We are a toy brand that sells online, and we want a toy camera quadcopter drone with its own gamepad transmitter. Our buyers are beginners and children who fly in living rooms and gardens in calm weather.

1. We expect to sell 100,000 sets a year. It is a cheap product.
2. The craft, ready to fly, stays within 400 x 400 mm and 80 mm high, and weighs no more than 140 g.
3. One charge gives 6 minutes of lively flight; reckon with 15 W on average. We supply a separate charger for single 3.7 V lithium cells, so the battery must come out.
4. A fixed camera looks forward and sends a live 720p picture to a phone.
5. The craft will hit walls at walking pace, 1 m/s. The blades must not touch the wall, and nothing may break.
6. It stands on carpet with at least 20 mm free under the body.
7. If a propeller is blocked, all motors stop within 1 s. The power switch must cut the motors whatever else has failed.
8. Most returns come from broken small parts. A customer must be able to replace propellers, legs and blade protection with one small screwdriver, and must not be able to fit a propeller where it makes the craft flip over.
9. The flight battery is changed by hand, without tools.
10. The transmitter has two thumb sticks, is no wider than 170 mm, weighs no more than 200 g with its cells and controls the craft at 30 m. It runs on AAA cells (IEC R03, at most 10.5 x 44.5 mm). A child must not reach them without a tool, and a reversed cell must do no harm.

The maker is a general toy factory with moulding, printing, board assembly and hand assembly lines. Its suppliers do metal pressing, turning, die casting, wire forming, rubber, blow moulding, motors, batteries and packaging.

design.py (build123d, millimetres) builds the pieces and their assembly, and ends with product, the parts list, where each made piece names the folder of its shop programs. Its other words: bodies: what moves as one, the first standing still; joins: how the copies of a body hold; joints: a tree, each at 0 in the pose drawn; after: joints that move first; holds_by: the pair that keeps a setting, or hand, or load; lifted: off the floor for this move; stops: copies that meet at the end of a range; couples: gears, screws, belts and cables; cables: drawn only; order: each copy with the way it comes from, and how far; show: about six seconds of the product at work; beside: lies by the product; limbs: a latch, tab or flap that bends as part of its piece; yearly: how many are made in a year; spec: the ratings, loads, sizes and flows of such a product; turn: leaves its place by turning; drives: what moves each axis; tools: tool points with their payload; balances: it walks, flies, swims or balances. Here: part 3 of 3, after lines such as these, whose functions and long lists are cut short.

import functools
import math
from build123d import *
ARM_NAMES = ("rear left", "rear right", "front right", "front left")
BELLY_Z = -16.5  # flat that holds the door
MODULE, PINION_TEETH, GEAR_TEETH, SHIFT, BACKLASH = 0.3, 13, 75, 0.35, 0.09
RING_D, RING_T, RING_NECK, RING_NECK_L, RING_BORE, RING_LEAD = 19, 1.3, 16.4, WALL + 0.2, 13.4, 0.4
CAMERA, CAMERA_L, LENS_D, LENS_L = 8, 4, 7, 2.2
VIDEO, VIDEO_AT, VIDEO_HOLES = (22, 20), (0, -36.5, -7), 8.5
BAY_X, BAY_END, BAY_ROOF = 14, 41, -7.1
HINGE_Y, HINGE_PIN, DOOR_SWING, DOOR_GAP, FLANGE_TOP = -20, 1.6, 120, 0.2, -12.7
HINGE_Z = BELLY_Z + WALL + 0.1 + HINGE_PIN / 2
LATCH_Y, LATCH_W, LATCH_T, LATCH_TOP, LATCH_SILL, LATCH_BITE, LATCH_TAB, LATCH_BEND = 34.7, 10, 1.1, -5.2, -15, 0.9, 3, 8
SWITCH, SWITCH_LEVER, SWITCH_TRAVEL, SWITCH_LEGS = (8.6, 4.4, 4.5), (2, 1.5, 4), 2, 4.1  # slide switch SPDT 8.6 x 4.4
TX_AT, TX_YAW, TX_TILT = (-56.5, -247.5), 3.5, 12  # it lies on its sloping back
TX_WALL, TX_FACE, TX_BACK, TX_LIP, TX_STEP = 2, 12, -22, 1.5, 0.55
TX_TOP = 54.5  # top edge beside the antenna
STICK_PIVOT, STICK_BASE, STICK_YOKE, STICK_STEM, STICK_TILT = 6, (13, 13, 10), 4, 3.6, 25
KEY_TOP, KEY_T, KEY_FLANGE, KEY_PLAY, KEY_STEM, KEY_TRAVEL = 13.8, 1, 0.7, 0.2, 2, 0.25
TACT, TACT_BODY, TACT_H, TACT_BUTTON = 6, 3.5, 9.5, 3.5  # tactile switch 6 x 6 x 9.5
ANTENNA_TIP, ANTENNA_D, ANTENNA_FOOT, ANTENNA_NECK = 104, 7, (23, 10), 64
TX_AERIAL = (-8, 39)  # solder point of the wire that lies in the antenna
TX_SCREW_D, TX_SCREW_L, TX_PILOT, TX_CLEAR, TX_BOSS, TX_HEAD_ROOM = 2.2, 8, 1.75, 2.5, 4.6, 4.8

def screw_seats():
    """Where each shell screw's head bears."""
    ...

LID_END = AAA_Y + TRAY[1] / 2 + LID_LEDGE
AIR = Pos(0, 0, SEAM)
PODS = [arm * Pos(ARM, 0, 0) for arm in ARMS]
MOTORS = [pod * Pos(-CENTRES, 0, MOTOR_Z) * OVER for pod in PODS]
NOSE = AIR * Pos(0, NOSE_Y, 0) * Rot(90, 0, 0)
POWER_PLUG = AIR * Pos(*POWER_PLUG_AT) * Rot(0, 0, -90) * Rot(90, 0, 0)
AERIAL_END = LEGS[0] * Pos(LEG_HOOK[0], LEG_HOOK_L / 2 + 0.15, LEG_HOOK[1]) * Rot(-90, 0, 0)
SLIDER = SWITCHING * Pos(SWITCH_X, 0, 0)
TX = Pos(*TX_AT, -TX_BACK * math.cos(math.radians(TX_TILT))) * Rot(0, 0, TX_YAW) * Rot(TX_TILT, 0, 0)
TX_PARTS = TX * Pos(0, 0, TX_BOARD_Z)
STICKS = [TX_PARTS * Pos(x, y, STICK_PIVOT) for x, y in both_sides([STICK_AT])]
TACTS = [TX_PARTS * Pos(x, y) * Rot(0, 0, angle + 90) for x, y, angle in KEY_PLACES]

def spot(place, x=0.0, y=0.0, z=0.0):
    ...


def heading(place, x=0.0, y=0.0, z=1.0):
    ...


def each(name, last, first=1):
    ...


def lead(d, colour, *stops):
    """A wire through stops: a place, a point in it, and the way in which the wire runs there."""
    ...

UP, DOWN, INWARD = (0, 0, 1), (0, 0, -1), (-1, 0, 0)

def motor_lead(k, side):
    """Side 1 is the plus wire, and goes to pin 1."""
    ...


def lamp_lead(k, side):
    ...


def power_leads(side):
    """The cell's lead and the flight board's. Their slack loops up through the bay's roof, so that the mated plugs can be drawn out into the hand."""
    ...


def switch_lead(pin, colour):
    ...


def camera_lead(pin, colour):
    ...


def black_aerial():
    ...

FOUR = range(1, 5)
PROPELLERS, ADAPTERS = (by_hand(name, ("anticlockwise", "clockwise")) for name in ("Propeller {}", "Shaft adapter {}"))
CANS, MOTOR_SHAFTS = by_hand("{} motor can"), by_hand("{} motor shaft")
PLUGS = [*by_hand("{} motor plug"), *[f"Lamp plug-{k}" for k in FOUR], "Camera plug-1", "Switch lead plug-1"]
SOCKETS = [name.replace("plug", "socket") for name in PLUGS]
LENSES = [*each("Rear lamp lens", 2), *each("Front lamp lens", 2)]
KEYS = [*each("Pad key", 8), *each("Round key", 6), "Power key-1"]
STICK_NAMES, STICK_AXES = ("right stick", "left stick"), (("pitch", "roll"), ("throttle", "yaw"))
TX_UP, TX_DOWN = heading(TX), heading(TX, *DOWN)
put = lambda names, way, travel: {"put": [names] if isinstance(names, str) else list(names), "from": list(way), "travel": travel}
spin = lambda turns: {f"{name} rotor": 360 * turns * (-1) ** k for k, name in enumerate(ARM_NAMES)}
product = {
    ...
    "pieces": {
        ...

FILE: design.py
        "Transmitter screw": {"bought": f"TAPPING {TX_SCREW_D}x{TX_SCREW_L}", "finish": "blackened steel"},
    },
    "bodies": {
        "airframe": ["Lower shell-1"],  # it also takes the fixed pieces of the transmitter, which is a unit of its own
        **{f"{name} rotor": [f"Rotor shaft-{k}", f"Main gear-{k}", ADAPTERS[k - 1], PROPELLERS[k - 1], f"Hub screw-{k}"] for k, name in zip(FOUR, ARM_NAMES)},
        **{f"{name} motor": [MOTOR_SHAFTS[k - 1], f"Pinion-{k}"] for k, name in zip(FOUR, ARM_NAMES)},
        "door": ["Battery door-1"],
        "switch": ["Power switch lever-1"],
        **{name: [f"Stick lever-{k}", f"Stick ball-{k}", f"Stick cap-{k}"] for k, name in enumerate(STICK_NAMES, 1)},
        **{f"{name} yoke": [f"Stick yoke-{k}"] for k, name in enumerate(STICK_NAMES, 1)},
        **{f"key {k}": [key, f"Tact button-{k}"] for k, key in enumerate(KEYS, 1)},  # a key only rests on its button
    },
    "joins": [
        ["Canopy window-1", "Upper shell-1", "stake"], ["Lens hood-1", "Camera ring-1", "glue"], ["Camera head-1", "Lens hood-1", "glue"],
        *[[f"Rotor bush-{k}", f"Drive housing-{(k + 1) // 2}", "press"] for k in range(1, 9)],
        *[[a, f"{b}-{k}", "press"] for k in FOUR for a, b in ((f"Main gear-{k}", "Rotor shaft"), (ADAPTERS[k - 1], "Rotor shaft"), (MOTOR_SHAFTS[k - 1], "Pinion"), (CANS[k - 1], "Drive housing"))],
        *[[name, "Flight board-1", "solder"] for name in (*SOCKETS, "Radio aerial-1")],
        *[[*pair, "press"] for pair in zip(PLUGS, SOCKETS)], ["Power plug-1", "Power socket-1", "press"], ["Power switch-1", "Switch board-1", "solder"],
        *[[name, "Transmitter board-1", "solder"] for name in (*each("Tact switch", 15), *each("Stick unit", 2), *each("Cell contact", 8), "Red lamp-1")],
        *[[f"Stick ball-{k}", f"{other}-{k}", how] for k in (1, 2) for other, how in (("Stick lever", "press"), ("Stick cap", "glue"))],
    ],
    "joints": [
        *[{"name": f"{name} rotor", "type": "hinge", "on": "airframe", "moves": f"{name} rotor", "at": spot(pod), "axis": list(UP)} for name, pod in zip(ARM_NAMES, PODS)],
        *[{"name": f"{name} motor", "type": "hinge", "on": "airframe", "moves": f"{name} motor", "at": spot(motor), "axis": list(UP)} for name, motor in zip(ARM_NAMES, MOTORS)],
        {"name": "door", "type": "hinge", "on": "airframe", "moves": "door", "at": spot(AIR, 0, HINGE_Y, HINGE_Z), "axis": [-1, 0, 0], "range": [0, DOOR_SWING],
         "after": {"latch": LATCH_BEND}, "lifted": True, "holds_by": ["Battery door-1", "Lower shell-1"]},
        {"name": "switch", "type": "slide", "on": "airframe", "moves": "switch", "at": spot(SLIDER), "axis": [-1, 0, 0], "range": [0, SWITCH_TRAVEL],
         "holds_by": ["Power switch lever-1", "Power switch-1"]},
        *[{"name": axis, "type": "hinge", "on": on, "moves": moves, "at": spot(stick), "axis": heading(stick, *way), "range": [-STICK_TILT, STICK_TILT], "holds_by": pair}
          for k, (name, axes, stick) in enumerate(zip(STICK_NAMES, STICK_AXES, STICKS), 1)
          for axis, on, moves, way, pair in ((axes[0], "airframe", f"{name} yoke", (-1, 0, 0), [f"Stick yoke-{k}", f"Stick unit-{k}"]),
                                             (axes[1], f"{name} yoke", name, (0, 1, 0), [f"Stick lever-{k}", f"Stick yoke-{k}"]))],
        *[{"name": f"key {k}", "type": "slide", "on": "airframe", "moves": f"key {k}", "at": spot(tact, z=TACT_H), "axis": TX_DOWN, "range": [0, KEY_TRAVEL],
           "holds_by": [f"Tact button-{k}", f"Tact switch-{k}"]} for k, tact in enumerate(TACTS, 1)],
    ],
    "limbs": [{"name": "latch", "of": "Battery door-1", "box": [[-LATCH_W / 2 - 0.5, LATCH_Y + 2.1, BELLY_Z - LATCH_TAB - 1], [LATCH_W / 2 + 0.5, BAY_END + 2, LATCH_TOP - 1]],
               "at": spot(AIR, 0, LATCH_Y + 3, LATCH_TOP - 1), "axis": [-1, 0, 0], "range": [0, LATCH_BEND]}],
    "stops": [{"joint": "door", "at": at, "between": ["Battery door-1", "Lower shell-1"]} for at in (0, DOOR_SWING)],
    "couples": [{"follows": f"{name} motor", "drive": f"{name} rotor", "ratio": -GEAR_TEETH / PINION_TEETH, "between": [f"Pinion-{k}", f"Main gear-{k}"]} for k, name in zip(FOUR, ARM_NAMES)],
    "drives": [{"joint": f"{name} rotor", "by": by, "rated": 0.004, "peak": 0.008, "speed": 6300 * 6} for name, *by in zip(ARM_NAMES, CANS, MOTOR_SHAFTS)],
    "tools": [{"on": "Camera head-1", "at": spot(NOSE), "payload_kg": 0}],
    "balances": True,
    "beside": ["Transmitter rear-1"],  # the whole transmitter lies beside the craft, on this piece
    # Rails. 3.7 V from the flight battery, through the power plug and 20 AWG leads to the flight board: about 3 A in hover, 6 A at full throttle, 8.9 A at the drives' peak.
    # The cell's own protection board cuts off a short circuit and a deep discharge; the cell is charged outside.
    # The power switch, on a three-wire lead with a plug, feeds a step-up stage. Its 3.6 V, 0.3 A, comes back by the yellow wire and goes to the video board (0.25 A, through
    # the camera plug), to a regulator that gives 3.0 V, 50 mA, for controller, radio, inertial sensor and barometer, and to the gate of a master MOSFET.
    # That MOSFET feeds the motor rail, so the switch cuts the drives even if a motor's own MOSFET has failed short.
    # Each motor (1.4 A at full throttle, 2.1 A at peak torque) hangs on that rail by a 3 A plug and a 26 AWG pair in its arm, over a 5 A MOSFET and a 25 milliohm shunt.
    # The controller reads each shunt, holds the current to 2.1 A, and stops all four rotors when one has stood at that limit for half a second.
    # The four lamp boards (20 mA each) hang on the same rail by a plug and a second pair in each arm, over a MOSFET of their own.
    # The video board's black aerial is a coaxial lead whose last 31 mm radiate, below the cell and the motors. It runs over the canopy in three clips and through the open hook of a leg,
    # behind which a cap holds it. The radio's grey aerial lies under the canopy.
    # The transmitter's 6 V, 40 mA, comes through a 0.2 A resettable fuse from four cells whose contacts are soldered into its board, as are its sticks and
    # switches; the power key wakes its controller; its aerial lies in the antenna.
    "cables": [
        *[motor_lead(k, side) for k in range(4) for side in (1, -1)],
        *[lamp_lead(k, side) for k in range(4) for side in (1, -1)],
        *power_leads(1), *power_leads(-1), switch_lead(-1, "yellow"), switch_lead(0, "black"), switch_lead(1, "red"),
        camera_lead(-1, "black"), camera_lead(0, "yellow"), camera_lead(1, "red"),
        lead(0.3, "orange", (NOSE, (0, 0, -RING_NECK_L - 1 - CAMERA_L), DOWN), (AIR, (0, -50.5, -2.7), (0, 0.6, -1)), (AIR, (0, VIDEO_AT[1] - 9.5, VIDEO_AT[2] + 1.4), (0, 1, 0))),
        lead(0.7, "grey", (TX_PARTS, (*TX_AERIAL, 0), UP), (TX, (-4, 43, 0), (0.8, 1, 0.1)), (TX, (0, TX_TOP, 0), (0, 1, 0)), (TX, (0, ANTENNA_NECK + 8, 0), (0, 1, 0))),
        black_aerial(),
    ],
    "order": [
        # Lamp boards, switch board and motors come with their leads and plugs, and the flight board with its battery lead: nothing is soldered in the shell.
        put("Lower shell-1", UP, 30),
        put("Battery door-1", DOWN, 20),
        put(LENSES, UP, 15), put(each("Lamp board", 4), UP, 15),
        {"group": "switch", "steps": [put("Switch board-1", UP, 5), put(["Power switch-1", "Power switch lever-1"], DOWN, 8)]},
        put("@switch", UP, 25),
        *[step for k in FOUR for step in (
            {"group": f"spindle {k}", "steps": [put(f"Rotor shaft-{k}", UP, 5), put(f"Main gear-{k}", UP, 35)]},
            {"group": f"motor {k}", "steps": [put([CANS[k - 1], MOTOR_SHAFTS[k - 1]], UP, 5), put(f"Pinion-{k}", DOWN, 8)]},
            {"group": f"drive {k}", "steps": [put(f"Drive housing-{k}", UP, 5), put(f"Rotor bush-{2 * k - 1}", UP, 5), put(f"Rotor bush-{2 * k}", DOWN, 5),
                                              put(f"@spindle {k}", DOWN, 35), put(ADAPTERS[k - 1], UP, 10), put(f"@motor {k}", UP, 25)]},
            put(f"@drive {k}", UP, 20))],
        {"group": "flight board", "steps": [put("Flight board-1", UP, 5), put(SOCKETS, UP, 8), put("Radio aerial-1", UP, 8), put(each("Damper", 4), UP, 5)]},
        put("@flight board", UP, 15),
        {"group": "camera", "steps": [put("Camera ring-1", UP, 5), put("Lens hood-1", (0, 1, 0), 5), put("Camera head-1", (0, 1, 0), 7)]},
        put("@camera", UP, 15), put("Video board-1", UP, 15),
        put([*each("Damper screw", 4), *each("Board screw", 4)], UP, 20), put(PLUGS, UP, 10),
        {"group": "top", "steps": [put("Upper shell-1", UP, 5), put("Canopy window-1", UP, 15)]}, put("@top", UP, 35),
        put(each("Shell screw", len(screw_seats())), DOWN, 25),
        put(each("Motor cover", 4), UP, 25), put(each("Guard", 4), UP, 25), put(each("Guard screw", 4), UP, 20),
        put(PROPELLERS, UP, 10), put(each("Hub screw", 4), UP, 12),
        put(each("Landing leg", 4), DOWN, 10), put(each("Leg screw", 4), DOWN, 15), put("Aerial cap-1", heading(AERIAL_END), 8),
        # The plugs are mated in the hand, outside the bay, and tucked in behind the cell.
        {"group": "battery plugs", "steps": [put("Power socket-1", DOWN, 5), put("Power plug-1", heading(POWER_PLUG), 8)]},
        put("Flight battery-1", DOWN, 15), put("@battery plugs", DOWN, 15),
        {"group": "transmitter board", "steps": [
            put("Transmitter board-1", TX_UP, 5), *[put([f"Tact switch-{k}", f"Tact button-{k}"], TX_UP, 10) for k in range(1, 16)],
            *[put([f"Stick unit-{k}", f"Stick yoke-{k}", f"Stick lever-{k}"], TX_UP, 10) for k in (1, 2)], put("Red lamp-1", TX_UP, 10),
            put(each("Cell contact", 8), TX_DOWN, 6), put(each("Stick ball", 2), TX_UP, 10)]},
        {"group": "transmitter", "steps": [
            put("Transmitter front-1", TX_UP, 5), put(KEYS, TX_DOWN, 25), put("Antenna-1", TX_DOWN, 15), put("@transmitter board", TX_DOWN, 30),
            put(each("Transmitter screw", 4), TX_DOWN, 15), put("Transmitter rear-1", TX_DOWN, 25), put(each("Transmitter screw", 10, 5), TX_DOWN, 45),
            put(each("Stick cap", 2), TX_UP, 10), put(each("Transmitter cell", 4), TX_DOWN, 25),
            {"put": ["Battery cover-1"], "turn": {"at": spot(TX, 0, LID_END, TX_BACK - LID_END * math.tan(math.radians(TX_TILT)) + TX_WALL), "axis": heading(TX, 1, 0, 0), "angle": 10},
             "path": [heading(TX, 0, -2.5, 0), heading(TX, 0, 0, -20)]},
            put("Transmitter screw-11", TX_DOWN, 15)]},
        put("@transmitter", (0, -1, 0), 60),
    ],
    "show": [
        {"move": {"switch": SWITCH_TRAVEL, "key 15": KEY_TRAVEL}, "seconds": 0.4},
        {"light": True, "move": {"key 15": 0}, "seconds": 0.4},
        {"move": {"throttle": STICK_TILT, **spin(2)}, "seconds": 1.4},
        {"move": {"throttle": 0, "pitch": STICK_TILT, **spin(7)}, "seconds": 1.4, "steady": True},
        {"move": {"pitch": 0, "roll": -STICK_TILT, **spin(12)}, "seconds": 1.4, "steady": True},
        {"move": {"roll": 0, **spin(14)}, "seconds": 1.2},
    ],
    "spec": {"grams": 265, "volts": 3.7, "watts": 15, "run_hours": 0.1},
}
